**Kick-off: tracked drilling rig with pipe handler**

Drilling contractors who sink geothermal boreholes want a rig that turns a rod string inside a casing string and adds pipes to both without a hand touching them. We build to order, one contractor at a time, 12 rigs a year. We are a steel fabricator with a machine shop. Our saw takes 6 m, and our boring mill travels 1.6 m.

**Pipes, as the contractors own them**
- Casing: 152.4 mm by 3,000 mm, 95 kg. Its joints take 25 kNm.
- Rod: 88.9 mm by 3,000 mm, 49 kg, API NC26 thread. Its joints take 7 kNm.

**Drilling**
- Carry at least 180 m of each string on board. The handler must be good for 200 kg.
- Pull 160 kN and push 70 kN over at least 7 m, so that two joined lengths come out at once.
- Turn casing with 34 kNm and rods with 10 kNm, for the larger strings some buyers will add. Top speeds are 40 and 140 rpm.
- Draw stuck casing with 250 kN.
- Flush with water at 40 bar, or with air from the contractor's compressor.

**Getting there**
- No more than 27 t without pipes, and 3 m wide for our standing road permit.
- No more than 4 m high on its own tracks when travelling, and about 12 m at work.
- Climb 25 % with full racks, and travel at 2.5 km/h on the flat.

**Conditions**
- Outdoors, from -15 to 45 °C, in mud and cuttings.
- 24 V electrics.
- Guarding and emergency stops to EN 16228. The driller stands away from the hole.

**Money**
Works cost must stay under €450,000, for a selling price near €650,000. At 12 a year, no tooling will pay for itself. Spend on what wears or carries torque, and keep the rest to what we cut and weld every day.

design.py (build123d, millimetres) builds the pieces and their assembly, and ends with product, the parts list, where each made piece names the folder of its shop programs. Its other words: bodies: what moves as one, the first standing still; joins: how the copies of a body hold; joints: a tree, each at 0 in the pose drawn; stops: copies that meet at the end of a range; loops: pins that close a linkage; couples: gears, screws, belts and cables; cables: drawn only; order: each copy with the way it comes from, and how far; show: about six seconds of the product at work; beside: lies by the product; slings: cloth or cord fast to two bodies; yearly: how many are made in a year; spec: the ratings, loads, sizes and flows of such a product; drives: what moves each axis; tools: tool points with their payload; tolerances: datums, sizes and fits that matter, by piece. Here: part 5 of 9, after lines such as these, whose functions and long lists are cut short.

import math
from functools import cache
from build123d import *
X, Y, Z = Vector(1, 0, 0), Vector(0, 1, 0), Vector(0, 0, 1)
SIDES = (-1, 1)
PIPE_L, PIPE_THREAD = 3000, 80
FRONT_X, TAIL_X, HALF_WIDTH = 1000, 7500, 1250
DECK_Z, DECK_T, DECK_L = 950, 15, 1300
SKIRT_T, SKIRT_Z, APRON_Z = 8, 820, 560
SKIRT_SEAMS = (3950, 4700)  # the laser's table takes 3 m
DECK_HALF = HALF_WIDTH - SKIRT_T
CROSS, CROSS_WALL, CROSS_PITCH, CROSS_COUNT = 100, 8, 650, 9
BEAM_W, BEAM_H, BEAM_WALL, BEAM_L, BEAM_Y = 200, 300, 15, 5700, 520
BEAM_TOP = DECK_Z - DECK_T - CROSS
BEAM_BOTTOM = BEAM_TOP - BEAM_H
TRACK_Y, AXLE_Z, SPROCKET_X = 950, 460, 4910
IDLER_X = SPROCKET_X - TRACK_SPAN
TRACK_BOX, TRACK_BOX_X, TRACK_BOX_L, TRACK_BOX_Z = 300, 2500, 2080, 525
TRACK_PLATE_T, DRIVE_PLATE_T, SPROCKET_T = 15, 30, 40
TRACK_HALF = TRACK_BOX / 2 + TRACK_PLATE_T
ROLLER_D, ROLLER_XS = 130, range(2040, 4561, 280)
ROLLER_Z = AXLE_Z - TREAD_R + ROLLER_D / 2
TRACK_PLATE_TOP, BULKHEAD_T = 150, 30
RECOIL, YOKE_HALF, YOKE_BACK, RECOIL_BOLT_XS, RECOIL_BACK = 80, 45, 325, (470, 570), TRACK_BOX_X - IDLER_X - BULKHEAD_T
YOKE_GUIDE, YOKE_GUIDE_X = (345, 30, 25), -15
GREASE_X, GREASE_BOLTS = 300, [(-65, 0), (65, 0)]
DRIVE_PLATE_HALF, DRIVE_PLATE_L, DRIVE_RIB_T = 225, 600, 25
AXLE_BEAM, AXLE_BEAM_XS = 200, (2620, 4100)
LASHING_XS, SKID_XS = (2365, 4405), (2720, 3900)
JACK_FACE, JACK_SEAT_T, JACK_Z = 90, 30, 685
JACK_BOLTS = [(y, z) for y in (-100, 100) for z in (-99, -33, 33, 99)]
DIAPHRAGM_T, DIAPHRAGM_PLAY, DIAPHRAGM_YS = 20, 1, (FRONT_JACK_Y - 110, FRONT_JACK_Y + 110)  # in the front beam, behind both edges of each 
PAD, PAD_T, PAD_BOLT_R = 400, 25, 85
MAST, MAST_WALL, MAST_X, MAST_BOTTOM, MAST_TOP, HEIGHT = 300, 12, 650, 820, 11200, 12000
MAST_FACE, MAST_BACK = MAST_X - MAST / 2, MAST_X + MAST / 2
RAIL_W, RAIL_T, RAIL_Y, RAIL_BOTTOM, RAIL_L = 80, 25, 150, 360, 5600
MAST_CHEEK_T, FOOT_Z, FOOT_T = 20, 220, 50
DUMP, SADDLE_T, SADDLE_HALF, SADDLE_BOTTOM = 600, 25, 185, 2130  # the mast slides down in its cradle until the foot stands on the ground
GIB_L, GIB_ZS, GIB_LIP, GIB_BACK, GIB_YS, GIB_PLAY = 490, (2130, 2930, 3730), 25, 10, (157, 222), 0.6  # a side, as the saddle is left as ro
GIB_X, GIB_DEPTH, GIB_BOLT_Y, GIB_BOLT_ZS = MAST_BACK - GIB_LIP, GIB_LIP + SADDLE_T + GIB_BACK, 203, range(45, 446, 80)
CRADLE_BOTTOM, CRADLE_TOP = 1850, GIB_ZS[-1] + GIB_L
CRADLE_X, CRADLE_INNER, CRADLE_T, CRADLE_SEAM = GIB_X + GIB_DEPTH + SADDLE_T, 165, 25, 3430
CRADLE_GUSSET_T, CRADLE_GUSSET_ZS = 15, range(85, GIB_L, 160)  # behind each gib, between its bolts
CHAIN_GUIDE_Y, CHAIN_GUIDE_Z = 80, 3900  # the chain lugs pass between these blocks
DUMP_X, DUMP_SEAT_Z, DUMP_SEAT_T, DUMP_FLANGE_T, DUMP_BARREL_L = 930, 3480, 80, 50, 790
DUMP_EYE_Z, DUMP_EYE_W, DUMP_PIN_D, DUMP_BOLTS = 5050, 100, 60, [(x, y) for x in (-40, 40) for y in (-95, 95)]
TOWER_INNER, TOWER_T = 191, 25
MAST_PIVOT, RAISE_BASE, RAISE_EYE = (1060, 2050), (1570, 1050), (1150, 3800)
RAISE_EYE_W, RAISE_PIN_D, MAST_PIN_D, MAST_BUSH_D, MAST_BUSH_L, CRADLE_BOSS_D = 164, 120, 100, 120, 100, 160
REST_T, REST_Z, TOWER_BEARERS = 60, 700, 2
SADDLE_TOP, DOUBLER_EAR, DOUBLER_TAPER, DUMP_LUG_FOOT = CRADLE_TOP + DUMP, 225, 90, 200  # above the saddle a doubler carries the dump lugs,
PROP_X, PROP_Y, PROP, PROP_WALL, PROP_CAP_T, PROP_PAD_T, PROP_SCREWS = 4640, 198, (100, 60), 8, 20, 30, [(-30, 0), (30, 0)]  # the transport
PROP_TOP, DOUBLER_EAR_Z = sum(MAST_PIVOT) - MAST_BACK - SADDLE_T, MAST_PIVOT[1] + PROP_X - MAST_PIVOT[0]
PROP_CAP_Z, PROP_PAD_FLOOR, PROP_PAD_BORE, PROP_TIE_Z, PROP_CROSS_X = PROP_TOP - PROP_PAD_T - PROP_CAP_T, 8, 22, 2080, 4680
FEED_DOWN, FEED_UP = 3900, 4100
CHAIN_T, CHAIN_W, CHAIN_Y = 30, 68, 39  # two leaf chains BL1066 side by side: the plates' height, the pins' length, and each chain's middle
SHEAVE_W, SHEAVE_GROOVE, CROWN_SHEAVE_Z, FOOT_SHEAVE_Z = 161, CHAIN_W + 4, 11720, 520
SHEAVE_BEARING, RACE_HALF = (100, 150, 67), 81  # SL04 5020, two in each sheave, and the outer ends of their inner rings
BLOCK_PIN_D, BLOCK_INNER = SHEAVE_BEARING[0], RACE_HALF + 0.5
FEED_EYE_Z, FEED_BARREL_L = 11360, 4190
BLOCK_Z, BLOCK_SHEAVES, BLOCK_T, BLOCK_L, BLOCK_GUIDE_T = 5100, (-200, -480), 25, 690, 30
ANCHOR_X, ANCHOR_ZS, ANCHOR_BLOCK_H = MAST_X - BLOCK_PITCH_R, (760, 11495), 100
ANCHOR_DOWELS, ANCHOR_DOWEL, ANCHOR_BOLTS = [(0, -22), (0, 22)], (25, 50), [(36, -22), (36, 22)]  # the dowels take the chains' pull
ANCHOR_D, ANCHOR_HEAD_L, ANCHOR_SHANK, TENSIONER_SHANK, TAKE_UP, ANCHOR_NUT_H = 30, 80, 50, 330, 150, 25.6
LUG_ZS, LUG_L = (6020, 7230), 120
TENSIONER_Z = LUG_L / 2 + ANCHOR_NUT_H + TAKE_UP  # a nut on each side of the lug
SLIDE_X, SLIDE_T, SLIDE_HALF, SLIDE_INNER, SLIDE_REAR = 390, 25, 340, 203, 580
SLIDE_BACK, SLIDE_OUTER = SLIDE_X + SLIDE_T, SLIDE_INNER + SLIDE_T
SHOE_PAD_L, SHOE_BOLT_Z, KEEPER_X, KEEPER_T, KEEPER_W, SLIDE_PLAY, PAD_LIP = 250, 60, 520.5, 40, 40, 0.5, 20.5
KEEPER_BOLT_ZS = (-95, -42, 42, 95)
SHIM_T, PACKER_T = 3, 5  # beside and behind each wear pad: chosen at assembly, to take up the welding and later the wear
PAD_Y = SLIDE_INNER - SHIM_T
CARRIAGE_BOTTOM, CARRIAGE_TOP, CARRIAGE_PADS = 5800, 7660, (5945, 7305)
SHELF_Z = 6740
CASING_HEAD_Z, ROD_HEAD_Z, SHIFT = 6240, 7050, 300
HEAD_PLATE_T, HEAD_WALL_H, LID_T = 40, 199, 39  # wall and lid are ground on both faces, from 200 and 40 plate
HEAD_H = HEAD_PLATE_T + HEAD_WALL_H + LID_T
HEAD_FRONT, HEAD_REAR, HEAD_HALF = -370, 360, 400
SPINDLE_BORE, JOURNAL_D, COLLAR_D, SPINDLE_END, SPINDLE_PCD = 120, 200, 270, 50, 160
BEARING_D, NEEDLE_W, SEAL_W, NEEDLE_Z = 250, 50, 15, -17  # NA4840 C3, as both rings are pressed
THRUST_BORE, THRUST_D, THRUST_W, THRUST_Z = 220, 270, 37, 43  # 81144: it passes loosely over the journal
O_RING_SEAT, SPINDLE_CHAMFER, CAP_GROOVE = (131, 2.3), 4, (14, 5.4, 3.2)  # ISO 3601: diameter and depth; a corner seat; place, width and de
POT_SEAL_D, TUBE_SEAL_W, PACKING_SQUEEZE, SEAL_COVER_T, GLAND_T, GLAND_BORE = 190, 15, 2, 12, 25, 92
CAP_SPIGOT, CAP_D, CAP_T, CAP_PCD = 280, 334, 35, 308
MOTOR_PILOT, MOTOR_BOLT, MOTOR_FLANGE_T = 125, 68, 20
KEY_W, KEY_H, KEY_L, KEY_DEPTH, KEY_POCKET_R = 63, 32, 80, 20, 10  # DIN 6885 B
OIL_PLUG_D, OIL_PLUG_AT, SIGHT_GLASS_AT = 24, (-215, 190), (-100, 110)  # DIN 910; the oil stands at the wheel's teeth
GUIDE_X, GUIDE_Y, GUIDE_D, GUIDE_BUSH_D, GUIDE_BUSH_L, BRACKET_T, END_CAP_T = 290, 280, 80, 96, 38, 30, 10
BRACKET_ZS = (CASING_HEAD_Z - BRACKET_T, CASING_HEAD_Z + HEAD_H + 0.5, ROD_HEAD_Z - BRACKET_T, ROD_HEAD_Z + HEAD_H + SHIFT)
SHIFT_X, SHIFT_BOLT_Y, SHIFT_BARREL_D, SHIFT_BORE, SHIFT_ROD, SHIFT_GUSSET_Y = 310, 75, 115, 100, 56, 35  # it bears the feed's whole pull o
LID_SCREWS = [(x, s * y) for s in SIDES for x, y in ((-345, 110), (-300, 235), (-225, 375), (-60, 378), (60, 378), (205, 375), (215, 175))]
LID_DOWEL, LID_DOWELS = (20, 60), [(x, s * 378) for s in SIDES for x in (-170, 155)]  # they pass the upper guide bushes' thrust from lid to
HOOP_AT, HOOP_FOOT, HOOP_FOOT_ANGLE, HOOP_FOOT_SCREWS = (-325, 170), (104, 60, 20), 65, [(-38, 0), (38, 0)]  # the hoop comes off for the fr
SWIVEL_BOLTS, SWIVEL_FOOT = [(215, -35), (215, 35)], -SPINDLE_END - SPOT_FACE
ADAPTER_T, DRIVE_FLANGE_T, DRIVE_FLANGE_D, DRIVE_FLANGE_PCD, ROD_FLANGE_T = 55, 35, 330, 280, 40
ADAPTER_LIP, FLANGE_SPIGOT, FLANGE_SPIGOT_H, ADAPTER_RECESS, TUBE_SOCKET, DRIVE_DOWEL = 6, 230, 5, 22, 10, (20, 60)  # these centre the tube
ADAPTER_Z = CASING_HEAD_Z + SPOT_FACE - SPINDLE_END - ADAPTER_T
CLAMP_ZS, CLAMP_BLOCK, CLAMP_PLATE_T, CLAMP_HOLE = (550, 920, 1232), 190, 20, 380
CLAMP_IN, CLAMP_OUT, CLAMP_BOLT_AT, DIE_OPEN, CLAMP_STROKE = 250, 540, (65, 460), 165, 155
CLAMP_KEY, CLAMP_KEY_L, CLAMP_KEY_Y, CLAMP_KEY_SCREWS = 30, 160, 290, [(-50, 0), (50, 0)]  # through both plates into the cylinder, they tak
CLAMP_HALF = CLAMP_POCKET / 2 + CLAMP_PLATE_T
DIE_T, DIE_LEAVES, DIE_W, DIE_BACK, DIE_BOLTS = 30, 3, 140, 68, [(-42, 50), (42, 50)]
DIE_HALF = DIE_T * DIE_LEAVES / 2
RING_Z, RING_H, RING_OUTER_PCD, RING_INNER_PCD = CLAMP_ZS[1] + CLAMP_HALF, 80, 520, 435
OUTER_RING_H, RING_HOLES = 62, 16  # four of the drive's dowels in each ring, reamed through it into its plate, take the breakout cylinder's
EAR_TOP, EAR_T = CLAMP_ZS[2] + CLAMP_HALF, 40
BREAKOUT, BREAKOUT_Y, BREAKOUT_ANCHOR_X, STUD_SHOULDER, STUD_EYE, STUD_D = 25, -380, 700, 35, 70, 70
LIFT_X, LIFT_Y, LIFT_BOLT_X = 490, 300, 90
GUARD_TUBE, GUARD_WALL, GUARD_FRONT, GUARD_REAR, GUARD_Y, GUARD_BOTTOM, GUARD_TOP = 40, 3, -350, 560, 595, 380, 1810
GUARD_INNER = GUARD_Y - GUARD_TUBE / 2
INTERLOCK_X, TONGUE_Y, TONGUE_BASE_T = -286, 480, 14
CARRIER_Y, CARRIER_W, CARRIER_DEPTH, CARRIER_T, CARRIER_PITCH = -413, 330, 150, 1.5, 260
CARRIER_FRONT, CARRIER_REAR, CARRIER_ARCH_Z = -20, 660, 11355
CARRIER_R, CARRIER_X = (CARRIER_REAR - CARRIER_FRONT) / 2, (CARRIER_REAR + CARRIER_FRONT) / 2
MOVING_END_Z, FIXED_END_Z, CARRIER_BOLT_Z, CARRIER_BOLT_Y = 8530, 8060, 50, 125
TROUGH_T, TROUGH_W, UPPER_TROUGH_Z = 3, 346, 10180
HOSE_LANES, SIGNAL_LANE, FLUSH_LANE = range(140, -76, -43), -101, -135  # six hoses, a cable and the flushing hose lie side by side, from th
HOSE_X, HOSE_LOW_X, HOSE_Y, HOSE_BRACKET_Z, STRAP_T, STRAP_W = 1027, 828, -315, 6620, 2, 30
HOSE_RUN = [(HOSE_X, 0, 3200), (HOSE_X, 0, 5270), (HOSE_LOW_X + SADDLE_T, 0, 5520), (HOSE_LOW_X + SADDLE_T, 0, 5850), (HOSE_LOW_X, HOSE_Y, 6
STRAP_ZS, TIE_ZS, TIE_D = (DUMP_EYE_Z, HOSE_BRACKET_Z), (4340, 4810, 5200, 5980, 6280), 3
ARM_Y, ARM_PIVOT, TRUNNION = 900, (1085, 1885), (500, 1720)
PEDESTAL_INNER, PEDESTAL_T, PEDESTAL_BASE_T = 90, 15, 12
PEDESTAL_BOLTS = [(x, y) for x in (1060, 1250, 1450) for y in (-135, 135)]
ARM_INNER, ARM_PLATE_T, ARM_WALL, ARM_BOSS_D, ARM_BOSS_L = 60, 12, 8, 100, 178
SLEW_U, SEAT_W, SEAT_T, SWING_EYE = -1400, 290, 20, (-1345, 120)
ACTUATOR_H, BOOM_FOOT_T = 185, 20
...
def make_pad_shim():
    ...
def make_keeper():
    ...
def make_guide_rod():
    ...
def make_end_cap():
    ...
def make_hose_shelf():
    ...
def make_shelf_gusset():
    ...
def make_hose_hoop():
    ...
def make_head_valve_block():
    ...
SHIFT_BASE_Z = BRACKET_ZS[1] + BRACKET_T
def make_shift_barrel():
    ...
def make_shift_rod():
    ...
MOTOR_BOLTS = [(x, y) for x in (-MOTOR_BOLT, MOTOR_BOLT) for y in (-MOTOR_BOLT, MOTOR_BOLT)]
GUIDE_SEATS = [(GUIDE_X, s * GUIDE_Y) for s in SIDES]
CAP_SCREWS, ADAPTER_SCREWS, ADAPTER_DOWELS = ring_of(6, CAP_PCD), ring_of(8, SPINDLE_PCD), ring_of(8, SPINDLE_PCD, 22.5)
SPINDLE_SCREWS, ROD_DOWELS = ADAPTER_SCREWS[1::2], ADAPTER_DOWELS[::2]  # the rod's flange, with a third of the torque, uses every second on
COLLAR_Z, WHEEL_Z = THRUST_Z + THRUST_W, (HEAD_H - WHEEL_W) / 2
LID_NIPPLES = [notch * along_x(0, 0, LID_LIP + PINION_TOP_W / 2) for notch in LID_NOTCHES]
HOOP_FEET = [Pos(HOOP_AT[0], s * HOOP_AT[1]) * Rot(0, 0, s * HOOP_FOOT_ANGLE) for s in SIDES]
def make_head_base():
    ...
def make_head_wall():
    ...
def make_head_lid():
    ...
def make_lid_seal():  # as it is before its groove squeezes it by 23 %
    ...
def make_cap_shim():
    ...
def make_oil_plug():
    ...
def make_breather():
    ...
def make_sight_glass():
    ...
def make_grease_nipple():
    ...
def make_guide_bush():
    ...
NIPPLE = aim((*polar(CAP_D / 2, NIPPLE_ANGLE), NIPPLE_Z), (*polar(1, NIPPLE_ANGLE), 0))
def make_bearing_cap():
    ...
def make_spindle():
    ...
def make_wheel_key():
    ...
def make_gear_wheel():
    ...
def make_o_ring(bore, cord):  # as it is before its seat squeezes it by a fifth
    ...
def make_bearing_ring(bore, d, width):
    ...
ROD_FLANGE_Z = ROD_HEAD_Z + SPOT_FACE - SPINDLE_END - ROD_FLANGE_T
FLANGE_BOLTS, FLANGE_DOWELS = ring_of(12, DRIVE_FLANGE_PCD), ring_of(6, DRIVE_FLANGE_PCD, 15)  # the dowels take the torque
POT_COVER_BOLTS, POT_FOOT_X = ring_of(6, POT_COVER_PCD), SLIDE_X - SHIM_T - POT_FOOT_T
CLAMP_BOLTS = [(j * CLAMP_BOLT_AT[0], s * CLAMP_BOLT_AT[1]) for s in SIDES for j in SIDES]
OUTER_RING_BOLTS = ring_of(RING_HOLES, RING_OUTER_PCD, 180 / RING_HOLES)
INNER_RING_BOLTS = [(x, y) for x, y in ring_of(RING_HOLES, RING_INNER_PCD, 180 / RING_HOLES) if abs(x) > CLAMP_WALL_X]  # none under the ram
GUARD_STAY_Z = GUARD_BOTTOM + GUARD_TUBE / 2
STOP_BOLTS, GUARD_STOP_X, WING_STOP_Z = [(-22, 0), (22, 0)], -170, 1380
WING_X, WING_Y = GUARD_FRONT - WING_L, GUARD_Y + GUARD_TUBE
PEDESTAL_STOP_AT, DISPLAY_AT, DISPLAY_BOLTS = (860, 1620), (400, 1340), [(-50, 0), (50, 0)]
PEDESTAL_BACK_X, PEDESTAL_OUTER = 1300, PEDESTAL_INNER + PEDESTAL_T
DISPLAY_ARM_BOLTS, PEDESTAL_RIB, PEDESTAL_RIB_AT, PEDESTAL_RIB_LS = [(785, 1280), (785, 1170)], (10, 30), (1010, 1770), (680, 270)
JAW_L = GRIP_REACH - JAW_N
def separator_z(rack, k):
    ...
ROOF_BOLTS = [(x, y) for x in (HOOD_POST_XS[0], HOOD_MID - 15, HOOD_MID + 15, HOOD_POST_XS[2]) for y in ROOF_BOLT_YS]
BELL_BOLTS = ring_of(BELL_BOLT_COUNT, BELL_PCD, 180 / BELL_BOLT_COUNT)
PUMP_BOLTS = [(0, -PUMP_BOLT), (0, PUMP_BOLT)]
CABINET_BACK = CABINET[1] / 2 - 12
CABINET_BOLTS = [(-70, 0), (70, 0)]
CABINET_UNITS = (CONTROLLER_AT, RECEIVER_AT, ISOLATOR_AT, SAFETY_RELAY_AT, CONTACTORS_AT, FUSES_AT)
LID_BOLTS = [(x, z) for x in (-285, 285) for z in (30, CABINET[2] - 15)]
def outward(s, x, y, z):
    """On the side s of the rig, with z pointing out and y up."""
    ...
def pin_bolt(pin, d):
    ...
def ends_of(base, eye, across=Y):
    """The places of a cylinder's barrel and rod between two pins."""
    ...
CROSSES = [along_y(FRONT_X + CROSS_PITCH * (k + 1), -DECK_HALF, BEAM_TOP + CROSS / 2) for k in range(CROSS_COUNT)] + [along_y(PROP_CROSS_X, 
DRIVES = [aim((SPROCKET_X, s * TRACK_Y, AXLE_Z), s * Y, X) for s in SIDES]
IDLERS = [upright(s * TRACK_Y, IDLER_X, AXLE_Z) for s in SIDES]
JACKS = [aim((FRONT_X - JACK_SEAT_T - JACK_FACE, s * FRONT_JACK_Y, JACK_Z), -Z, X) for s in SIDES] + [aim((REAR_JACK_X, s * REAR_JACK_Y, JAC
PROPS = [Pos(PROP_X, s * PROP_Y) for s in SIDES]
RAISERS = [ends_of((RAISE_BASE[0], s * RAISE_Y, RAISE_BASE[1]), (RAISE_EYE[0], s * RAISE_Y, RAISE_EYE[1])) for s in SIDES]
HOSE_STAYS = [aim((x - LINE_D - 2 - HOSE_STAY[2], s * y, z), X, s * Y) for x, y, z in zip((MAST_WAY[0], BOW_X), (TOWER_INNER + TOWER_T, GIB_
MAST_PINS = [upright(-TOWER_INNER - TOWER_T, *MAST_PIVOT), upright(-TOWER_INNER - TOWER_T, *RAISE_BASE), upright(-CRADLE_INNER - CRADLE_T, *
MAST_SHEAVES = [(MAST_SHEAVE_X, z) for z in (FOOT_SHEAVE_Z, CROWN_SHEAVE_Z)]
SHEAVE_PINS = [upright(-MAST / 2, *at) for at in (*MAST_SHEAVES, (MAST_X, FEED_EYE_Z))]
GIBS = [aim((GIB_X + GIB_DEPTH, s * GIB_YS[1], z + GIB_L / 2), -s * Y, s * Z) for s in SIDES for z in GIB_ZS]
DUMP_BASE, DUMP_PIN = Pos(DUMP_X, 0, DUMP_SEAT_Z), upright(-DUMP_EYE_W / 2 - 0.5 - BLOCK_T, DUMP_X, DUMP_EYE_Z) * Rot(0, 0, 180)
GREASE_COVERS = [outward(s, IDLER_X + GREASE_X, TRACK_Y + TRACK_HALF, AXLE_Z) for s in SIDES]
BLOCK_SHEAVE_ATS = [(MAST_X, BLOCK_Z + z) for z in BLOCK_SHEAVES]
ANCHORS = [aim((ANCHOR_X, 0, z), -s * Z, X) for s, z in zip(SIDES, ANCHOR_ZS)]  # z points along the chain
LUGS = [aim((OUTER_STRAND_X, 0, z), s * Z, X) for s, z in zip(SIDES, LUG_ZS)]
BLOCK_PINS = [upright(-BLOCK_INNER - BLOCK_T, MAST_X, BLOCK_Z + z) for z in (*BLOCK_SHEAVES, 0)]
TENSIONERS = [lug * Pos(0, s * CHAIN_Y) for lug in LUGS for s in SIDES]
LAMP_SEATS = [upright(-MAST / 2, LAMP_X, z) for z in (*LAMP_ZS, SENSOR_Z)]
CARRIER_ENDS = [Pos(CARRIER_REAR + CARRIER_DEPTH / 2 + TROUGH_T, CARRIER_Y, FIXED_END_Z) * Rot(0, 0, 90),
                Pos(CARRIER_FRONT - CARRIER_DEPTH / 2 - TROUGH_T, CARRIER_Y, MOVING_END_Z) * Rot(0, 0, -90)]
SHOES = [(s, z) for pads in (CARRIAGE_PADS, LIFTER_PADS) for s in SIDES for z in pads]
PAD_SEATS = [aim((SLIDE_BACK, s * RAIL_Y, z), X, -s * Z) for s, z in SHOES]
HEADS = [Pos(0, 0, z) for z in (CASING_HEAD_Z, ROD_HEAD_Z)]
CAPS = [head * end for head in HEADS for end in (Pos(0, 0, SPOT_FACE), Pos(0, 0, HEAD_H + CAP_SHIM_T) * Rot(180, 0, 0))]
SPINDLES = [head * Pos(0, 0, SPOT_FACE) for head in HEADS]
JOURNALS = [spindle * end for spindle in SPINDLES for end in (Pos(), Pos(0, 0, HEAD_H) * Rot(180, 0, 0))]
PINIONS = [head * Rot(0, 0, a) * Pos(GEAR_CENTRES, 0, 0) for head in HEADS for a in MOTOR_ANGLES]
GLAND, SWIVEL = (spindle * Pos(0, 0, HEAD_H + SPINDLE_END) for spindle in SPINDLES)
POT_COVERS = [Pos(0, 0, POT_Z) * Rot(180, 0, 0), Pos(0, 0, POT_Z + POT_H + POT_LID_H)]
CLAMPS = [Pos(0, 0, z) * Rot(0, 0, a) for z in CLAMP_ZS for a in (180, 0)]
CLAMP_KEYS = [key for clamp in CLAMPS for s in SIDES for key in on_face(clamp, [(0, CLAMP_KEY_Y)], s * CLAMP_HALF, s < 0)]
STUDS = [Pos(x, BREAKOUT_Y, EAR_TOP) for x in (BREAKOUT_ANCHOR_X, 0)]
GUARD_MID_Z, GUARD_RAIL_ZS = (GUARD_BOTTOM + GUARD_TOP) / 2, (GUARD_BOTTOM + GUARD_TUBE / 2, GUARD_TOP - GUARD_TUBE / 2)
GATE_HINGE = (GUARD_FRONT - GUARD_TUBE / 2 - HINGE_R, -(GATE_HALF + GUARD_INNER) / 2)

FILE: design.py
INTERLOCK, TONGUE = upright(GUARD_INNER, INTERLOCK_X, GUARD_RAIL_ZS[1]), along_x(GUARD_FRONT + GUARD_TUBE / 2, TONGUE_Y, GUARD_RAIL_ZS[1])
STOPS = [upright(GUARD_INNER, GUARD_STOP_X, GUARD_RAIL_ZS[1]), aim((WING_X - GUARD_TUBE / 2, WING_Y, WING_STOP_Z), -X, Z), upright(-ARM_Y - PEDESTAL_OUTER, *PEDESTAL_STOP_AT)]
DISPLAY = upright(-ARM_Y - PEDESTAL_OUTER, *DISPLAY_AT)

ARMS = [Pos(ARM_PIVOT[0], s * ARM_Y, ARM_PIVOT[1]) * Rot(0, tilt, 0) for s, tilt in zip(SIDES, ARM_TILTS)]
SEATS = [arm * Pos(SLEW_U, 0, SEAT_W) for arm in ARMS]
BOOMS = [arm * Pos(BOOM_FOOT_U, 0, BOOM_FOOT_W + BOOM_FOOT_T) * Rot(0, BOOM_LEAN, 0) for arm in ARMS]
WRISTS = [boom * Pos(WRIST_OFF, 0, WRIST_ALONG) for boom in BOOMS]
BEAMS = [wrist * Rot(0, -tilt, 0) for wrist, tilt in zip(WRISTS, BEAM_TILTS)]
SWINGERS = [ends_of((TRUNNION[0], s * ARM_Y, TRUNNION[1]), point(arm, SWING_EYE[0], 0, SWING_EYE[1])) for s, arm in zip(SIDES, ARMS)]
PITCHERS = [ends_of(point(wrist, PITCH_BASE[0], 0, PITCH_BASE[1]), point(beam, PITCH_EYE[0], 0, PITCH_EYE[1])) for wrist, beam in zip(WRISTS, BEAMS)]
GRIPPERS = [beam * aim((GRIP_BLOCK_N - GRIP_PAD_T, 0, a), X, Z) for beam in BEAMS for a in (-GRIP_A, GRIP_A)]
MAGNETS = [beam * aim((GRIP_BLOCK_N - GRIP_PAD_T, 0, MAGNET_A), X, Z) for beam in BEAMS]
JAWS = [gripper * aim((0, j * JAW_Y, GRIP_PAD_T + GRIP_BLOCK_H / 2), -j * Y, j * X) for gripper in GRIPPERS for j in SIDES]
FINGERS = [jaw * aim((a - FINGER_T / 2, JAW_L, JAW_Y), X, -Z) for jaw in JAWS for a in (-48, 48)]
HELD_PIPES = [beam * Pos(GRIP_REACH, 0, PIPE_L + PIPE_THREAD / 2 - GRIP_BACK) * Rot(180, 0, 0) for beam in BEAMS]
ARM_PINS = [{"swing": (upright(s * ARM_Y - PEDESTAL_OUTER, *ARM_PIVOT), 50),
             "near trunnion": (upright(s * ARM_Y - PEDESTAL_OUTER, *TRUNNION), 40),
             "far trunnion": (aim((TRUNNION[0], s * ARM_Y + PEDESTAL_OUTER, TRUNNION[1]), Y, X), 40),
             "elbow": (arm * upright(-ARM_INNER - ARM_PLATE_T, *SWING_EYE), 40),
             "wrist": (wrist * upright(-BOOM_W / 2 - FORK_T) * Rot(0, 0, 270), 40),
             "pitch base": (wrist * upright(-BOOM_W / 2 - FORK_T, *PITCH_BASE) * Rot(0, 0, 180), 30),
             "pitch rod": (beam * upright(-GRIP_BEAM_W / 2 - GRIP_CHEEK_T, *PITCH_EYE) * Rot(0, 0, 90), 30)} for s, arm, wrist, beam in zip(SIDES, ARMS, WRISTS, BEAMS)]
ARM_BOX_SLOPE = math.radians(5.5)

POSTS = [(rack, s, x) for rack, s in enumerate(SIDES) for x in POST_XS]
SEPARATOR_SEATS = [aim((x - way * POST_W / 2, s * OUTER_POST_Y, separator_z(rack, k)), -way * X) for k, (_, way) in enumerate(SEPARATORS) for rack, s, x in POSTS]


def separator_places(size):
    for rack, s, x in POSTS:
        for k, (kind, way) in enumerate(SEPARATORS):
            if kind == size:
                inward, up = polar(1, 0 if k < SEPARATORS_DOWN else SEPARATOR_OPEN)
                yield aim((x - way * (POST_W / 2 - POST_WALL), s * OUTER_POST_Y, separator_z(rack, k)), (way * X).cross(Vector(0, -s * inward, up)), way * X)


def stack(rack):
    d = PIPE_DS[rack]
    return [aim((PIPE_FRONTS[rack] + PIPE_L + PIPE_THREAD, SIDES[rack] * (BAY_YS[rack] - (j + 0.5) * (d + 0.6)), RACK_Z + d / 2 + k * (d + SEPARATOR_D)), -X)
            for k, layer in enumerate(LAYERS[rack]) for j in layer]


DOORS = [(s, k) for s in SIDES for k in (0, 1)]
DOOR_PLACES = [Pos(sum(DOOR_XS[k]) / 2, s * HOOD_FACE, DOOR_Z + DOOR_H * (s > 0)) * Rot(180 * (s > 0), 0, 0) for s, k in DOORS]
DOOR_AXES = [(DOOR_XS[k][k] + (k - 0.5) * DOOR_GAP, s * (HOOD_FACE + HINGE_R)) for s, k in DOORS]
HINGES = [aim((*axis, z), s * (1 - 2 * k) * Z, (1 - 2 * k) * X) for (s, k), axis in zip(DOORS, DOOR_AXES) for z in HINGE_ZS]
HINGES += [Pos(*GATE_HINGE, z) * Rot(0, 0, 90) for z in (GUARD_BOTTOM + 200, GUARD_TOP - 200)]
HINGES += [aim((HATCH_AT[0] - HATCH[0] / 2 - 22, -HOOD_FACE - HINGE_R, z), -Z, X) for z in HATCH_HINGE_ZS]
BLADE_COUNT, LOUVRE_Y = LOUVRE[1] // BLADE_PITCH, HOOD_FACE - HOOD_T - LOUVRE_DEPTH / 2
BLADES = [aim((LOUVRE_X, s * LOUVRE_Y, LOCK_Z + BLADE_PITCH * (k - (BLADE_COUNT - 1) / 2)), (0, *polar(1, 90 - s * BLADE_ANGLE)), X) for s in SIDES for k in range(BLADE_COUNT)]
LOCKS = [aim((HOOD_MID + (2 * k - 1) * LOCK_X, s * (HOOD_FACE - HOOD_T), LOCK_Z), s * Y, (1 - 2 * k) * X) for s, k in DOORS]
HATCH_SEAT = upright(-HOOD_FACE, *HATCH_AT)
ENGINE = Pos(*ENGINE_AT, DECK_Z)
SPLITTER = ENGINE * along_y(0, BELL_Y, CRANK_Z)
PANEL = upright(CABINET_AT[1] + CABINET_BACK, CABINET_AT[0], DECK_Z)
CABINET_FACE = upright(CABINET_AT[1] - CABINET[1] / 2, CABINET_AT[0], DECK_Z)


def on_deck(*spots):
    return [Pos(*spot, DECK_Z) for spot in spots]


def races(sheaves):
    """The places of the two bearings in each sheave, with z pointing inward."""
    return [aim((x, s * RACE_HALF, z), -s * Y) for x, z in sheaves for s in SIDES]


def on_the_hoses(z):
    """The place on the flushing hose at a height, with z along the mast's hoses."""
    a, b = next((Vector(a), Vector(b)) for a, b in zip(HOSE_RUN, HOSE_RUN[1:]) if a[2] < z < b[2])
    return aim(a + (b - a) * ((z - a.Z) / (b.Z - a.Z)) + Y * FLUSH_LANE, b - a, X)


SCREW_SEATS = {
    "Roller bolt": [aim((x, s * TRACK_Y + j * TRACK_HALF, ROLLER_Z), j * Y) for s in SIDES for j in SIDES for x in ROLLER_XS]
    + [aim((IDLER_X + x, s * TRACK_Y + j * TRACK_HALF, AXLE_Z), j * Y) for s in SIDES for j in SIDES for x in RECOIL_BOLT_XS],
    "Final drive bolt": [b for d in DRIVES for b in on_face(d, DRIVE_BOLTS, -TRACK_HALF - DRIVE_PLATE_T, True)],
    "Sprocket bolt": [b for d in DRIVES for b in on_face(d, SPROCKET_BOLTS, SPROCKET_T / 2)],
    "Jack bolt": [b for j in JACKS for b in on_face(j * along_x(JACK_FACE), JACK_BOLTS, -20, True)],
    "Pad bolt": [b for j in JACKS for b in on_face(j, ring_of(2, 2 * PAD_BOLT_R, 90), JACK_Z - PAD_T - 15, True)],
    "Transport pad screw": [b for prop in PROPS for b in on_face(prop, PROP_SCREWS, PROP_TOP - PROP_PAD_T + PROP_PAD_FLOOR)],
    "Cradle bolt": on_face(along_x(GIB_X, 0, CRADLE_BOTTOM), GIB_BOLTS, 0, True)
    + on_face(DUMP_BASE, DUMP_BOLTS, DUMP_FLANGE_T),
    "Mast pin bolt": [pin_bolt(pin, d) for pin, d in zip(MAST_PINS, (MAST_PIN_D, RAISE_PIN_D, RAISE_PIN_D))]
    + [pin_bolt(DUMP_PIN, DUMP_PIN_D)],
    "Crown bolt": [Pos(MAST_X + x, s * (MAST - MAST_CHEEK_T) / 2, HEIGHT) for x in CROWN_BOLT_XS for s in SIDES],
    "Lamp screw": [b for seat in LAMP_SEATS for b in on_face(seat, LAMP_BOLTS, 0, True)],
    "Feed pin bolt": [pin_bolt(pin, MAST_PIN_D) for pin in SHEAVE_PINS],
    "Anchor bolt": [outward(s, ANCHOR_X + x, MAST / 2, at + z) for at in ANCHOR_ZS for s in SIDES for x, z in ANCHOR_BOLTS],
    "Block pin bolt": [pin_bolt(pin, BLOCK_PIN_D) for pin in BLOCK_PINS],
    "Carrier screw": [b for end in CARRIER_ENDS for b in on_face(end * upright(0), CARRIER_BOLTS, 0)],
    "Wear pad bolt": [aim((SLIDE_X, s * RAIL_Y, z + j * SHOE_BOLT_Z), -X) for s, z in SHOES for j in SIDES],
    "Keeper bolt": [aim((KEEPER_X, s * SLIDE_OUTER, z + step), s * Y) for s, z in SHOES for step in KEEPER_BOLT_ZS],
    "Head valve screw": on_face(upright(-SLIDE_OUTER, *HEAD_VALVE_AT), HEAD_VALVE_BOLTS, 15),
    "Guide rod bolt": on_face(Pos(), GUIDE_SEATS, BRACKET_ZS[0] - END_CAP_T, True) + on_face(Pos(), GUIDE_SEATS, BRACKET_ZS[3] + BRACKET_T + END_CAP_T),
    "Shift bolt": [Pos(SHIFT_X, s * SHIFT_BOLT_Y, SHIFT_BASE_Z + 15) for s in SIDES],
    "Shift rod bolt": [Pos(SHIFT_X, 0, ROD_HEAD_Z + HEAD_PLATE_T)],
    "Lid screw": [b for head in HEADS for b in on_face(head, LID_SCREWS, HEAD_H)],
    "Cap screw": [b for cap in CAPS for b in on_face(cap, CAP_SCREWS, -CAP_T, True)],
    "Motor screw": [b for seat in PINIONS for b in on_face(seat, MOTOR_BOLTS, HEAD_H + MOTOR_FLANGE_T)],
    "Hoop screw": [b for foot in HOOP_FEET for b in on_face(HEADS[1] * foot, HOOP_FOOT_SCREWS, HEAD_H + HOOP_FOOT[2])],
    "Swivel screw": on_face(SWIVEL, SPINDLE_SCREWS, 20),
    "Swivel arm screw": on_face(SWIVEL, SWIVEL_BOLTS, SWIVEL_FOOT + 15),
    "Adapter screw": on_face(Pos(), ADAPTER_SCREWS, ADAPTER_Z + ADAPTER_RECESS, True)
    + on_face(GLAND, SPINDLE_SCREWS, GLAND_T + SEAL_COVER_T),
    "Cover bolt": [b for cover in POT_COVERS for b in on_face(cover, POT_COVER_BOLTS, SEAL_COVER_T)]
    + [b for cover in GREASE_COVERS for b in on_face(cover, GREASE_BOLTS, 5)],
    "Casing flange bolt": on_face(Pos(), FLANGE_BOLTS, ADAPTER_Z - DRIVE_FLANGE_T, True),
    "Rod flange screw": on_face(Pos(), SPINDLE_SCREWS, ROD_FLANGE_Z, True),
    "Pot bolt": on_face(along_x(POT_FOOT_X, 0, POT_BOLT_Z), POT_BOLTS, 0, True),
    "Lifter bolt": on_face(Pos(), LIFT_BOLTS, FOOT_Z + FOOT_T + 15),
    "Lifter rod bolt": [Pos(LIFT_X, s * LIFT_Y, EAR_TOP) for s in SIDES],
    "Die screw": [b for clamp in CLAMPS for b in on_face(clamp, moved(DIE_BOLTS, (0, DIE_OPEN)), DIE_HALF)],
    "Clamp bolt": [b for z in CLAMP_ZS for s in SIDES for b in on_face(Pos(0, 0, z), CLAMP_BOLTS, s * CLAMP_HALF, s < 0)],
    "Clamp key screw": [b for key in CLAMP_KEYS for b in on_face(key, CLAMP_KEY_SCREWS, 0)],
    "Outer ring screw": on_face(Pos(), OUTER_RING_BOLTS, RING_Z + OUTER_RING_H),
    "Inner ring screw": on_face(Pos(), INNER_RING_BOLTS, RING_Z + RING_H + CLAMP_PLATE_T),
    "Stud bolt": [stud * Pos(0, 0, STUD_SHOULDER + STUD_EYE + 0.5 + END_CAP_T) for stud in STUDS],
    "Guard bolt": [outward(s, x, GUARD_INNER + GUARD_WALL, z) for s in SIDES for x, z in ((GUARD_REAR, EAR_TOP - EAR_T / 2), (SLIDE_X + SLIDE_T / 2, GUARD_STAY_Z))],
    "Stop screw": [b for stop in STOPS[:2] for b in on_face(stop, STOP_BOLTS, -GUARD_WALL, True)],
    "Interlock screw": [b for part in (INTERLOCK, TONGUE) for b in on_face(part, STOP_BOLTS, -GUARD_WALL, True)],
    "Pedestal stop screw": on_face(STOPS[2], STOP_BOLTS, -PEDESTAL_T, True),
    "Pedestal bolt": [b for s in SIDES for b in on_face(Pos(0, s * ARM_Y, DECK_Z), PEDESTAL_BOLTS, PEDESTAL_BASE_T)]
    + on_face(upright(-ARM_Y - PEDESTAL_OUTER), DISPLAY_ARM_BOLTS, 8),
    "Display screw": on_face(DISPLAY, DISPLAY_BOLTS, 0, True),
    "Actuator screw": [b for seat in SEATS for b in on_face(seat, ACTUATOR_BOLTS, 0, True)],
    "Boom screw": [b for arm in ARMS for b in on_face(arm * Pos(SLEW_U, 0, BOOM_FOOT_W), BOOM_BOLTS, BOOM_FOOT_T)],
    "Arm pin bolt": [pin_bolt(*pin) for pins in ARM_PINS for pin in pins.values()],
    "Gripper screw": [b for gripper in GRIPPERS for b in on_face(gripper, GRIP_BOLTS, 0, True)],
    "Magnet screw": [b for magnet in MAGNETS for b in on_face(magnet, GRIP_BOLTS, 0, True)],
    "Jaw screw": [b for jaw in JAWS for b in on_face(jaw, JAW_BOLTS, -JAW_T, True)],
    "Rack bolt": on_face(Pos(), [at for at, _ in rack_feet()], DECK_Z + FOOT_TAB_T),
    "Separator bolt": [seat * Pos(0, 0, SPRING_WASHER_H) for seat in SEPARATOR_SEATS],
    "Sill bolt": on_face(Pos(), SILL_BOLTS, DECK_Z + HOOD_SILL_T),
    "Roof bolt": on_face(Pos(), ROOF_BOLTS, HOOD_TOP),
    "Hatch screw": on_face(HATCH_SEAT, HATCH_BOLTS, HOOD_T),
    "Lock screw": [b for lock in LOCKS for b in on_face(lock, [(0, s * LOCK_BOLT_Z) for s in SIDES], HOOD_T)],
    "Bell bolt": on_face(SPLITTER, BELL_BOLTS, 15),
    "Pump bolt": [b for seat in on_face(SPLITTER, PUMP_SEATS, SPLITTER_L) for b in on_face(seat, PUMP_BOLTS, 20)],
    "Unit bolt": on_face(Pos(), UNIT_BOLTS, DECK_Z + UNIT_FOOT_T)
    + on_face(ENGINE, ENGINE_FEET, UNIT_FOOT_T),
    "Tank bolt": on_face(Pos(), TANK_BOLTS, DECK_Z + FOOT_TAB_T)
    + on_face(Pos(), [at for at, _ in SHIELD_FEET], DECK_Z + FOOT_TAB_T),
    "Cabinet lid screw": on_face(CABINET_FACE, LID_BOLTS, CABINET_LID_T),
    "Board screw": on_face(PANEL * Pos(*BOARD_AT), BOARD_HOLES, STANDOFF_H + BOARD_T),
    "Cabinet screw": [b for at in CABINET_UNITS for b in on_face(PANEL * Pos(*at), CABINET_BOLTS, 6)],
}


def jobs_of(screw):
    return [screw, *(job for job, same in SAME_SCREW.items() if same == screw)]


def screws(name):
    return copies(make_screw(name), [seat for job in jobs_of(name) for seat in SCREW_SEATS[job]])


if __name__ == "__main__":
    assembly = Compound(children=[
        # Frame
        *copies(make_main_beam(), [along_x(FRONT_X + BEAM_W, s * BEAM_Y, BEAM_TOP - BEAM_H / 2) for s in SIDES]),  # Main beam
        along_y(FRONT_X + BEAM_W / 2, -DECK_HALF, BEAM_BOTTOM + (BEAM_H + CROSS) / 2) * make_front_beam(),  # Front beam-1

        *copies(make_beam_diaphragm(), [c for y in DIAPHRAGM_YS for c in cheeks(y - DIAPHRAGM_T / 2, DIAPHRAGM_T, FRONT_X + (BEAM_W - DIAPHRAGM_PLAY) / 2, BEAM_BOTTOM + (BEAM_H + CROSS - DIAPHRAGM_PLAY) / 2)]),  # Beam diaphragm
        *copies(make_tower_bearer(), CROSSES[:TOWER_BEARERS]),  # Tower bearer
        *copies(make_cross_member(), CROSSES[TOWER_BEARERS:]),  # Cross member
        *copies(make_axle_beam(), [along_y(x, TRACK_HALF - TRACK_Y, BEAM_BOTTOM - AXLE_BEAM / 2) for x in AXLE_BEAM_XS]),  # Axle beam
        Pos(FRONT_X, 0, DECK_Z - DECK_T) * make_front_deck(),  # Front deck-1
        Pos(FRONT_X + DECK_L, 0, DECK_Z - DECK_T) * make_rack_deck(),  # Rack deck-1
        Pos(FRONT_X + 2 * DECK_L, 0, DECK_Z - DECK_T) * make_middle_deck(),  # Middle deck-1
        Pos(FRONT_X + 3 * DECK_L, 0, DECK_Z - DECK_T) * make_tank_deck(),  # Tank deck-1
        Pos(FRONT_X + 4 * DECK_L, 0, DECK_Z - DECK_T) * make_tail_deck(),  # Tail deck-1
        along_x(TAIL_X - SKIRT_T, 0, DECK_Z - DECK_T) * make_tail_plate(),  # Tail plate-1
        *copies(make_front_skirt(), cheeks(DECK_HALF, SKIRT_T, FRONT_X, DECK_Z)),  # Front skirt
        *copies(make_middle_skirt(), cheeks(DECK_HALF, SKIRT_T, SKIRT_SEAMS[0], DECK_Z)),  # Middle skirt
        *copies(make_rear_skirt(), cheeks(DECK_HALF, SKIRT_T, SKIRT_SEAMS[1], DECK_Z)),  # Rear skirt
        # Tracks
        *copies(make_track_box(), [along_x(TRACK_BOX_X, s * TRACK_Y, TRACK_BOX_Z) for s in SIDES]),  # Track box
        *copies(make_track_plate(), [c for s in SIDES for c in cheeks(TRACK_BOX / 2, TRACK_PLATE_T, IDLER_X, AXLE_Z, s * TRACK_Y)[::-s]]),  # Track plate
        *copies(make_drive_plate(), cheeks(TRACK_Y - TRACK_HALF - DRIVE_PLATE_T, DRIVE_PLATE_T, SPROCKET_X, AXLE_Z)),  # Drive plate
        *copies(make_drive_rib(), [aim((SPROCKET_X, s * (TRACK_Y - TRACK_HALF - DRIVE_PLATE_T), AXLE_Z + j * DRIVE_PLATE_HALF - j * DRIVE_RIB_T * (j != s)), -s * Z, X) for s in SIDES for j in SIDES]),  # Drive rib
        *copies(make_chain_skid(), [Pos(x, s * TRACK_Y, TRACK_BOX_Z + TRACK_BOX / 2) for s in SIDES for x in SKID_XS]),  # Chain skid
        *copies(make_lashing_ring(), [outward(s, x, TRACK_Y + TRACK_HALF, AXLE_Z + 30) for s in SIDES for x in LASHING_XS]),  # Lashing ring
        *copies(make_track_roller(), [along_y(x, s * TRACK_Y, ROLLER_Z) for s in SIDES for x in ROLLER_XS]),  # Track roller
        *screws("Roller bolt"),  # Roller bolt
        *copies(make_yoke_guide(), [along_x(IDLER_X + YOKE_GUIDE_X, s * TRACK_Y + j * (TRACK_BOX - YOKE_GUIDE[2]) / 2, AXLE_Z + k * (YOKE_HALF + SLIDE_PLAY + YOKE_GUIDE[1] / 2)) for s in SIDES for j in (s, -s) for k in SIDES]),  # Yoke guide
        *copies(make_track_bulkhead(), [along_x(TRACK_BOX_X - BULKHEAD_T, s * TRACK_Y, TRACK_BOX_Z) for s in SIDES]),  # Track bulkhead
        *copies(make_recoil_roof(), [Pos(TRACK_BOX_X - BULKHEAD_T, s * TRACK_Y, AXLE_Z + TRACK_PLATE_TOP) for s in SIDES]),  # Recoil roof
        *copies(make_grease_cover(), GREASE_COVERS),  # Grease cover
        *copies(make_recoil_unit(), IDLERS),  # Recoil unit
        *copies(make_idler_yoke(), IDLERS),  # Idler yoke
        *copies(make_idler_wheel(), IDLERS),  # Idler wheel
        *copies(make_travel_motor(), DRIVES),  # Travel motor
        *copies(make_travel_hub(), DRIVES),  # Travel hub
        *screws("Final drive bolt"),  # Final drive bolt
        *copies(make_sprocket(), [d * Pos(0, 0, -SPROCKET_T / 2) for d in DRIVES]),  # Sprocket
        *screws("Sprocket bolt"),  # Sprocket bolt
        *copies(make_track_chain(), [upright(s * TRACK_Y, SPROCKET_X, AXLE_Z) for s in SIDES]),  # Track chain
        # Jacks
        *copies(make_jack_seat(), [j * along_x(JACK_FACE) for j in JACKS]),  # Jack seat
        *copies(make_jack_barrel(), JACKS),  # Jack barrel
        *copies(make_jack_ram(), JACKS),  # Jack ram
        *screws("Jack bolt"),  # Jack bolt
        *copies(make_jack_pad(), [j * Pos(0, 0, JACK_Z - PAD_T) for j in JACKS]),  # Jack pad
        *screws("Pad bolt"),  # Pad bolt
        # Tower, cradle and raising cylinders
        *copies(make_tower_plate(), cheeks(TOWER_INNER, TOWER_T, *MAST_PIVOT)),  # Tower plate
        along_x(FRONT_X + 25, 0, DECK_Z) * make_tower_web(),  # Tower web-1
        *copies(make_hose_stay(), HOSE_STAYS),  # Hose stay
        *copies(make_mast_rest(), cheeks((MAST - MAST_CHEEK_T - REST_T) / 2, REST_T, MAST_BACK, REST_Z)),  # Mast rest
        *copies(make_transport_post(), [prop * Pos(0, 0, DECK_Z) for prop in PROPS]),  # Transport post
        along_y(PROP_X, PROP[1] / 2 - PROP_Y, PROP_TIE_Z) * make_transport_tie(),  # Transport tie-1
        *copies(make_transport_cap(), [prop * Pos(0, 0, PROP_CAP_Z) for prop in PROPS]),  # Transport cap
        *copies(make_transport_pad(), [prop * Pos(0, 0, PROP_TOP - PROP_PAD_T) for prop in PROPS]),  # Transport pad
        along_x(CRADLE_X - SADDLE_T, 0, CRADLE_BOTTOM) * make_cradle_base(),  # Cradle base-1
        *copies(make_cradle_cheek(), cheeks(CRADLE_INNER, CRADLE_T, *MAST_PIVOT)),  # Cradle cheek
        *copies(make_raise_lug(), cheeks(CRADLE_INNER, CRADLE_T, *MAST_PIVOT)),  # Raise lug
        Pos(CRADLE_X, 0, 2500) * make_cradle_rib(),  # Cradle rib-1
        *copies(make_cradle_gusset(), [aim((CRADLE_X, s * (CRADLE_INNER + CRADLE_T), z + step - s * CRADLE_GUSSET_T / 2), s * Z, X) for s in SIDES for z in GIB_ZS for step in CRADLE_GUSSET_ZS]),  # Cradle gusset
        DUMP_BASE * Pos(0, 0, -DUMP_SEAT_T) * make_dump_seat(),  # Dump seat-1
        along_y(MAST_PIVOT[0], -CRADLE_INNER - CRADLE_T, MAST_PIVOT[1]) * make_cradle_boss(),  # Cradle boss-1
        *copies(make_mast_bush(), cheeks(CRADLE_INNER + CRADLE_T - MAST_BUSH_L, MAST_BUSH_L, *MAST_PIVOT)),  # Mast bush
        *copies(make_dump_gib(), GIBS),  # Dump gib
        *screws("Cradle bolt"),  # Cradle bolt
        DUMP_BASE * make_dump_barrel(),  # Dump barrel-1
        aim((DUMP_X, 0, DUMP_EYE_Z), Z, Y) * make_dump_rod(),  # Dump rod-1
        DUMP_PIN * make_dump_pin(),  # Dump pin-1
        *copies(make_raise_barrel(), [base for base, _ in RAISERS]),  # Raise barrel
        *copies(make_raise_rod(), [eye for _, eye in RAISERS]),  # Raise rod
        MAST_PINS[0] * make_mast_pin(),  # Mast pin-1
        MAST_PINS[1] * make_raise_base_pin(),  # Raise base pin-1
        MAST_PINS[2] * make_raise_rod_pin(),  # Raise rod pin-1
        *screws("Mast pin bolt"),  # Mast pin bolt
        # Mast
        *copies(make_mast_tube(), [Pos(MAST_X, 0, z) for z in (MAST_BOTTOM, (MAST_BOTTOM + MAST_TOP) / 2)]),  # Mast tube
        *copies(make_mast_rail(), [Pos(MAST_FACE - RAIL_T / 2, s * RAIL_Y, RAIL_BOTTOM + k * RAIL_L) for k in (0, 1) for s in SIDES]),  # Mast rail
        along_x(MAST_BACK, 0, SADDLE_BOTTOM) * make_mast_saddle(),  # Mast saddle-1
        along_x(MAST_BACK, 0, SADDLE_TOP) * make_mast_doubler(),  # Mast doubler-1
        *copies(make_dump_lug(), cheeks(DUMP_EYE_W / 2 + 0.5, BLOCK_T, DUMP_X, DUMP_EYE_Z)),  # Dump lug
        *copies(make_foot_cheek(), cheeks(MAST / 2 - MAST_CHEEK_T, MAST_CHEEK_T, MAST_X, MAST_BOTTOM)),  # Foot cheek
        Pos(MAST_X, 0, FOOT_Z) * make_mast_foot(),  # Mast foot-1
        *copies(make_crown_cheek(), cheeks(MAST / 2 - MAST_CHEEK_T, MAST_CHEEK_T, MAST_X, MAST_TOP)),  # Crown cheek
        along_x(MAST_BACK, 0, MAST_TOP) * make_crown_back(),  # Crown back-1
        Pos(MAST_X, 0, HEIGHT - 10) * make_crown_cover(),  # Crown cover-1
        *screws("Crown bolt"),  # Crown bolt
        *copies(make_feed_stop(), [c for z in (CARRIAGE_PADS[0] - SHOE_PAD_L / 2 - FEED_DOWN - 50, CARRIAGE_PADS[1] + SHOE_PAD_L / 2 + FEED_UP) for c in cheeks(MAST / 2, 40, MAST_FACE, z)]),  # Feed stop
        *copies(make_chain_guide(), cheeks(CHAIN_GUIDE_Y, SLIDE_T, MAST_FACE, CHAIN_GUIDE_Z)),  # Chain guide
        Pos(MAST_X, -MAST / 2, HOSE_BRACKET_Z - 6) * make_hose_bracket(),  # Hose bracket-1
        *copies(make_hose_strap(), map(on_the_hoses, STRAP_ZS)),  # Hose strap
        *copies(make_lamp_bracket(), LAMP_SEATS),  # Lamp bracket
        *copies(make_work_lamp(), [seat * Pos(0, 0, 10) for seat in LAMP_SEATS[:2]]),  # Work lamp
        LAMP_SEATS[2] * Pos(0, 0, 10) * make_inclinometer(),  # Inclinometer-1
        *screws("Lamp screw"),  # Lamp screw
        # Feed
        *copies(make_mast_sheave(), [upright(SHEAVE_W / 2, *at) for at in MAST_SHEAVES]),  # Mast sheave
        *copies(make_race(*SHEAVE_BEARING), races([*MAST_SHEAVES, *BLOCK_SHEAVE_ATS])),  # Sheave inner ring
        *copies(make_race(*SHEAVE_BEARING, True, RACE_HALF - SHEAVE_W / 2), races([*MAST_SHEAVES, *BLOCK_SHEAVE_ATS])),  # Sheave outer ring
        *copies(make_sheave_spacer(), [along_y(x, y, z) for x, z in MAST_SHEAVES for y in (MAST_CHEEK_T - MAST / 2, BLOCK_INNER)]),  # Sheave spacer
        *copies(make_sheave_pin(), SHEAVE_PINS),  # Sheave pin
        *copies(make_anchor_block(), ANCHORS),  # Anchor block
        *copies(make_chain_anchor(), [anchor * Pos(0, s * CHAIN_Y, ANCHOR_BLOCK_H / 2) for anchor in ANCHORS for s in SIDES]),  # Chain anchor
        *copies(make_dowel(*ANCHOR_DOWEL), [outward(s, ANCHOR_X + x, MAST / 2 - ANCHOR_DOWEL[1], at + z) for at in ANCHOR_ZS for x, z in ANCHOR_DOWELS for s in SIDES]),  # Anchor dowel
        *screws("Anchor bolt"),  # Anchor bolt
        aim((MAST_X, 0, FEED_EYE_Z), -Z, Y) * make_feed_barrel(),  # Feed barrel-1
        aim((MAST_X, 0, BLOCK_Z), -Z, Y) * make_feed_rod(),  # Feed rod-1
        *copies(make_block_plate(), cheeks(BLOCK_INNER, BLOCK_T, MAST_X, BLOCK_Z)),  # Block plate
        Pos(MAST_X, 0, BLOCK_Z - BLOCK_L - BLOCK_GUIDE_T) * make_block_guide(),  # Block guide-1
        *copies(make_block_sheave(), [upright(SHEAVE_W / 2, *at) for at in BLOCK_SHEAVE_ATS]),  # Block sheave
        *copies(make_block_pin(), BLOCK_PINS),  # Block pin
        # Hose carrier
        CARRIER_ENDS[0] * make_lower_trough(),  # Lower trough-1
        Pos(0, 0, UPPER_TROUGH_Z - FIXED_END_Z) * CARRIER_ENDS[0] * make_upper_trough(),  # Upper trough-1
        *copies(make_trough_stay(), [along_x(CARRIER_REAR + 10, CARRIER_Y + TROUGH_W / 2, z) for z in (FIXED_END_Z + 150, FIXED_END_Z + 1030, UPPER_TROUGH_Z + 120, UPPER_TROUGH_Z + 650)]),  # Trough stay
        upright(-SLIDE_OUTER, SLIDE_BACK, CARRIAGE_TOP) * make_guide_upright(),  # Guide upright-1
        CARRIER_ENDS[1] * make_hose_guide(),  # Hose guide-1
        upright(CARRIER_Y - TROUGH_W / 2, CARRIER_FRONT - 30, MOVING_END_Z) * make_guide_cheek(),  # Guide cheek-1
        upright(CARRIER_Y, CARRIER_X, CARRIER_ARCH_Z) * make_hose_carrier(),  # Hose carrier-1
        *copies(make_hose_bulkhead(), [Pos(CARRIER_REAR, CARRIER_Y, FIXED_END_Z), Pos(CARRIER_FRONT, CARRIER_Y, MOVING_END_Z)]),  # Hose bulkhead
        *screws("Carrier screw"),  # Carrier screw
        *copies(make_nut(8), [b for end in CARRIER_ENDS for b in on_face(end * upright(0), CARRIER_BOLTS, -TROUGH_T - CARRIER_T, True)]),  # Carrier nut
        # Carriage
        along_x(SLIDE_X, 0, CARRIAGE_BOTTOM) * make_carriage_plate(),  # Carriage plate-1
        *copies(make_carriage_side(), cheeks(SLIDE_INNER, SLIDE_T, SLIDE_BACK, CARRIAGE_BOTTOM)),  # Carriage side
        *copies(make_chain_lug(), LUGS),  # Chain lug
        *copies(make_chain_tensioner(), [seat * Pos(0, 0, TENSIONER_Z) for seat in TENSIONERS]),  # Chain tensioner
        *copies(make_nut(ANCHOR_D), [seat * Pos(0, 0, z) for seat in TENSIONERS for z in (LUG_L / 2, -LUG_L / 2 - ANCHOR_NUT_H)]),  # Tensioner nut
        *copies(make_head_bracket(), [Pos(0, 0, z) for z in BRACKET_ZS]),  # Head bracket
        *copies(make_bracket_gusset(), [c for z in BRACKET_ZS[::2] for c in cheeks(PAD_Y, SLIDE_T, SLIDE_X, z)]),  # Bracket gusset
        *copies(make_shift_gusset(), cheeks(SHIFT_GUSSET_Y, SLIDE_T, SLIDE_X, BRACKET_ZS[1])),  # Shift gusset
        Pos(0, 0, SHELF_Z) * make_hose_shelf(),  # Hose shelf-1
        aim((480, -SLIDE_OUTER, SHELF_Z), -X, -Y) * make_shelf_gusset(),  # Shelf gusset-1
        upright(-425, 250, SHELF_Z + 12) * make_hose_hoop(),  # Hose hoop-1
        *copies(make_pad_packer(), PAD_SEATS),  # Pad packer
        *copies(make_wear_pad(), [seat * Pos(0, 0, PACKER_T) for seat in PAD_SEATS]),  # Wear pad
        *screws("Wear pad bolt"),  # Wear pad bolt
        *copies(make_keeper(), [Pos(KEEPER_X, s * PAD_Y - KEEPER_W * (s > 0), z) for s, z in SHOES]),  # Keeper
        *copies(make_pad_shim(), [upright(s * PAD_Y + SHIM_T * (s > 0), KEEPER_X, z) for s, z in SHOES]),  # Pad shim
        *screws("Keeper bolt"),  # Keeper bolt
        upright(-SLIDE_OUTER, *HEAD_VALVE_AT) * make_head_valve_block(),  # Head valve block-1
        *screws("Head valve screw"),  # Head valve screw
        *copies(make_guide_rod(), [Pos(*at, BRACKET_ZS[0]) for at in GUIDE_SEATS]),  # Guide rod
        *copies(make_end_cap(), [Pos(*at, z) for z in (BRACKET_ZS[0] - END_CAP_T, BRACKET_ZS[3] + BRACKET_T) for at in GUIDE_SEATS] + [stud * Pos(0, 0, STUD_SHOULDER + STUD_EYE + 0.5) for stud in STUDS]),  # End cap
        *screws("Guide rod bolt"),  # Guide rod bolt
        Pos(SHIFT_X, 0, SHIFT_BASE_Z) * make_shift_barrel(),  # Shift barrel-1
        Pos(SHIFT_X, 0, SHIFT_BASE_Z) * make_shift_rod(),  # Shift rod-1
        *screws("Shift bolt"),  # Shift bolt
        # Rotary heads
        *copies(make_head_base(), HEADS),  # Head base
        *copies(make_head_wall(), [head * Pos(0, 0, HEAD_PLATE_T) for head in HEADS]),  # Head wall
        *copies(make_head_lid(), [head * Pos(0, 0, HEAD_H - LID_T) for head in HEADS]),  # Head lid
        *copies(make_lid_seal(), [head * Pos(0, 0, HEAD_H - LID_T + O_RING_SEAT[1] / 2) for head in HEADS]),  # Lid seal
        *copies(make_dowel(*LID_DOWEL), [b for head in HEADS for b in on_face(head, LID_DOWELS, HEAD_H - LID_T - LID_DOWEL[1] / 2)]),  # Lid dowel
        *screws("Lid screw"),  # Lid screw
        *copies(make_oil_plug(), [b for head in HEADS for b in on_face(head, [OIL_PLUG_AT], 0, True)]),  # Oil plug
        *copies(make_breather(), [head * Pos(*OIL_PLUG_AT, HEAD_H) for head in HEADS]),  # Breather
        *copies(make_sight_glass(), [head * along_y(SIGHT_GLASS_AT[0], HEAD_HALF, SIGHT_GLASS_AT[1]) for head in HEADS]),  # Sight glass
        *copies(make_guide_bush(), [b for head in HEADS for z in (0, HEAD_H - GUIDE_BUSH_L) for b in on_face(head, GUIDE_SEATS, z)]),  # Guide bush
        *copies(make_bearing_cap(), CAPS),  # Bearing cap
        *copies(make_cap_shim(), [head * Pos(0, 0, HEAD_H) for head in HEADS]),  # Cap shim
        *copies(make_o_ring(CAP_SPIGOT - 8, 4), [cap * Pos(0, 0, CAP_GROOVE[0] + CAP_GROOVE[1] / 2) for cap in CAPS]),  # Cap O-ring
        *copies(make_grease_nipple(), [cap * NIPPLE for cap in CAPS] + [head * Pos(0, 0, HEAD_H - LID_T) * nipple for head in HEADS for nipple in LID_NIPPLES]),  # Grease nipple
        *copies(make_bearing_ring(JOURNAL_D, 224.8, NEEDLE_W), [end * Pos(0, 0, NEEDLE_Z) for end in JOURNALS]),  # Needle inner ring
        *copies(make_bearing_ring(225, BEARING_D, NEEDLE_W), [cap * Pos(0, 0, NEEDLE_Z) for cap in CAPS]),  # Needle outer ring
        *copies(make_bearing_ring(THRUST_BORE + 3, THRUST_D, THRUST_W / 2), [cap * Pos(0, 0, THRUST_Z) for cap in CAPS]),  # Thrust housing ring
        *copies(make_bearing_ring(THRUST_BORE, THRUST_D - 3, THRUST_W / 2), [end * Pos(0, 0, THRUST_Z + THRUST_W / 2) for end in JOURNALS]),  # Thrust shaft ring
        *copies(make_bearing_ring(JOURNAL_D, BEARING_D, SEAL_W), [cap * Pos(0, 0, -CAP_T) for cap in CAPS]),  # Shaft seal
        *copies(make_spindle(), SPINDLES),  # Spindle
        *copies(make_wheel_key(), [spindle * Rot(0, 0, a) * Pos(COLLAR_D / 2 - KEY_DEPTH, 0, HEAD_H / 2) for spindle in SPINDLES for a in (0, 180)]),  # Wheel key
        *copies(make_gear_wheel(), [spindle * Pos(0, 0, WHEEL_Z) for spindle in SPINDLES]),  # Gear wheel
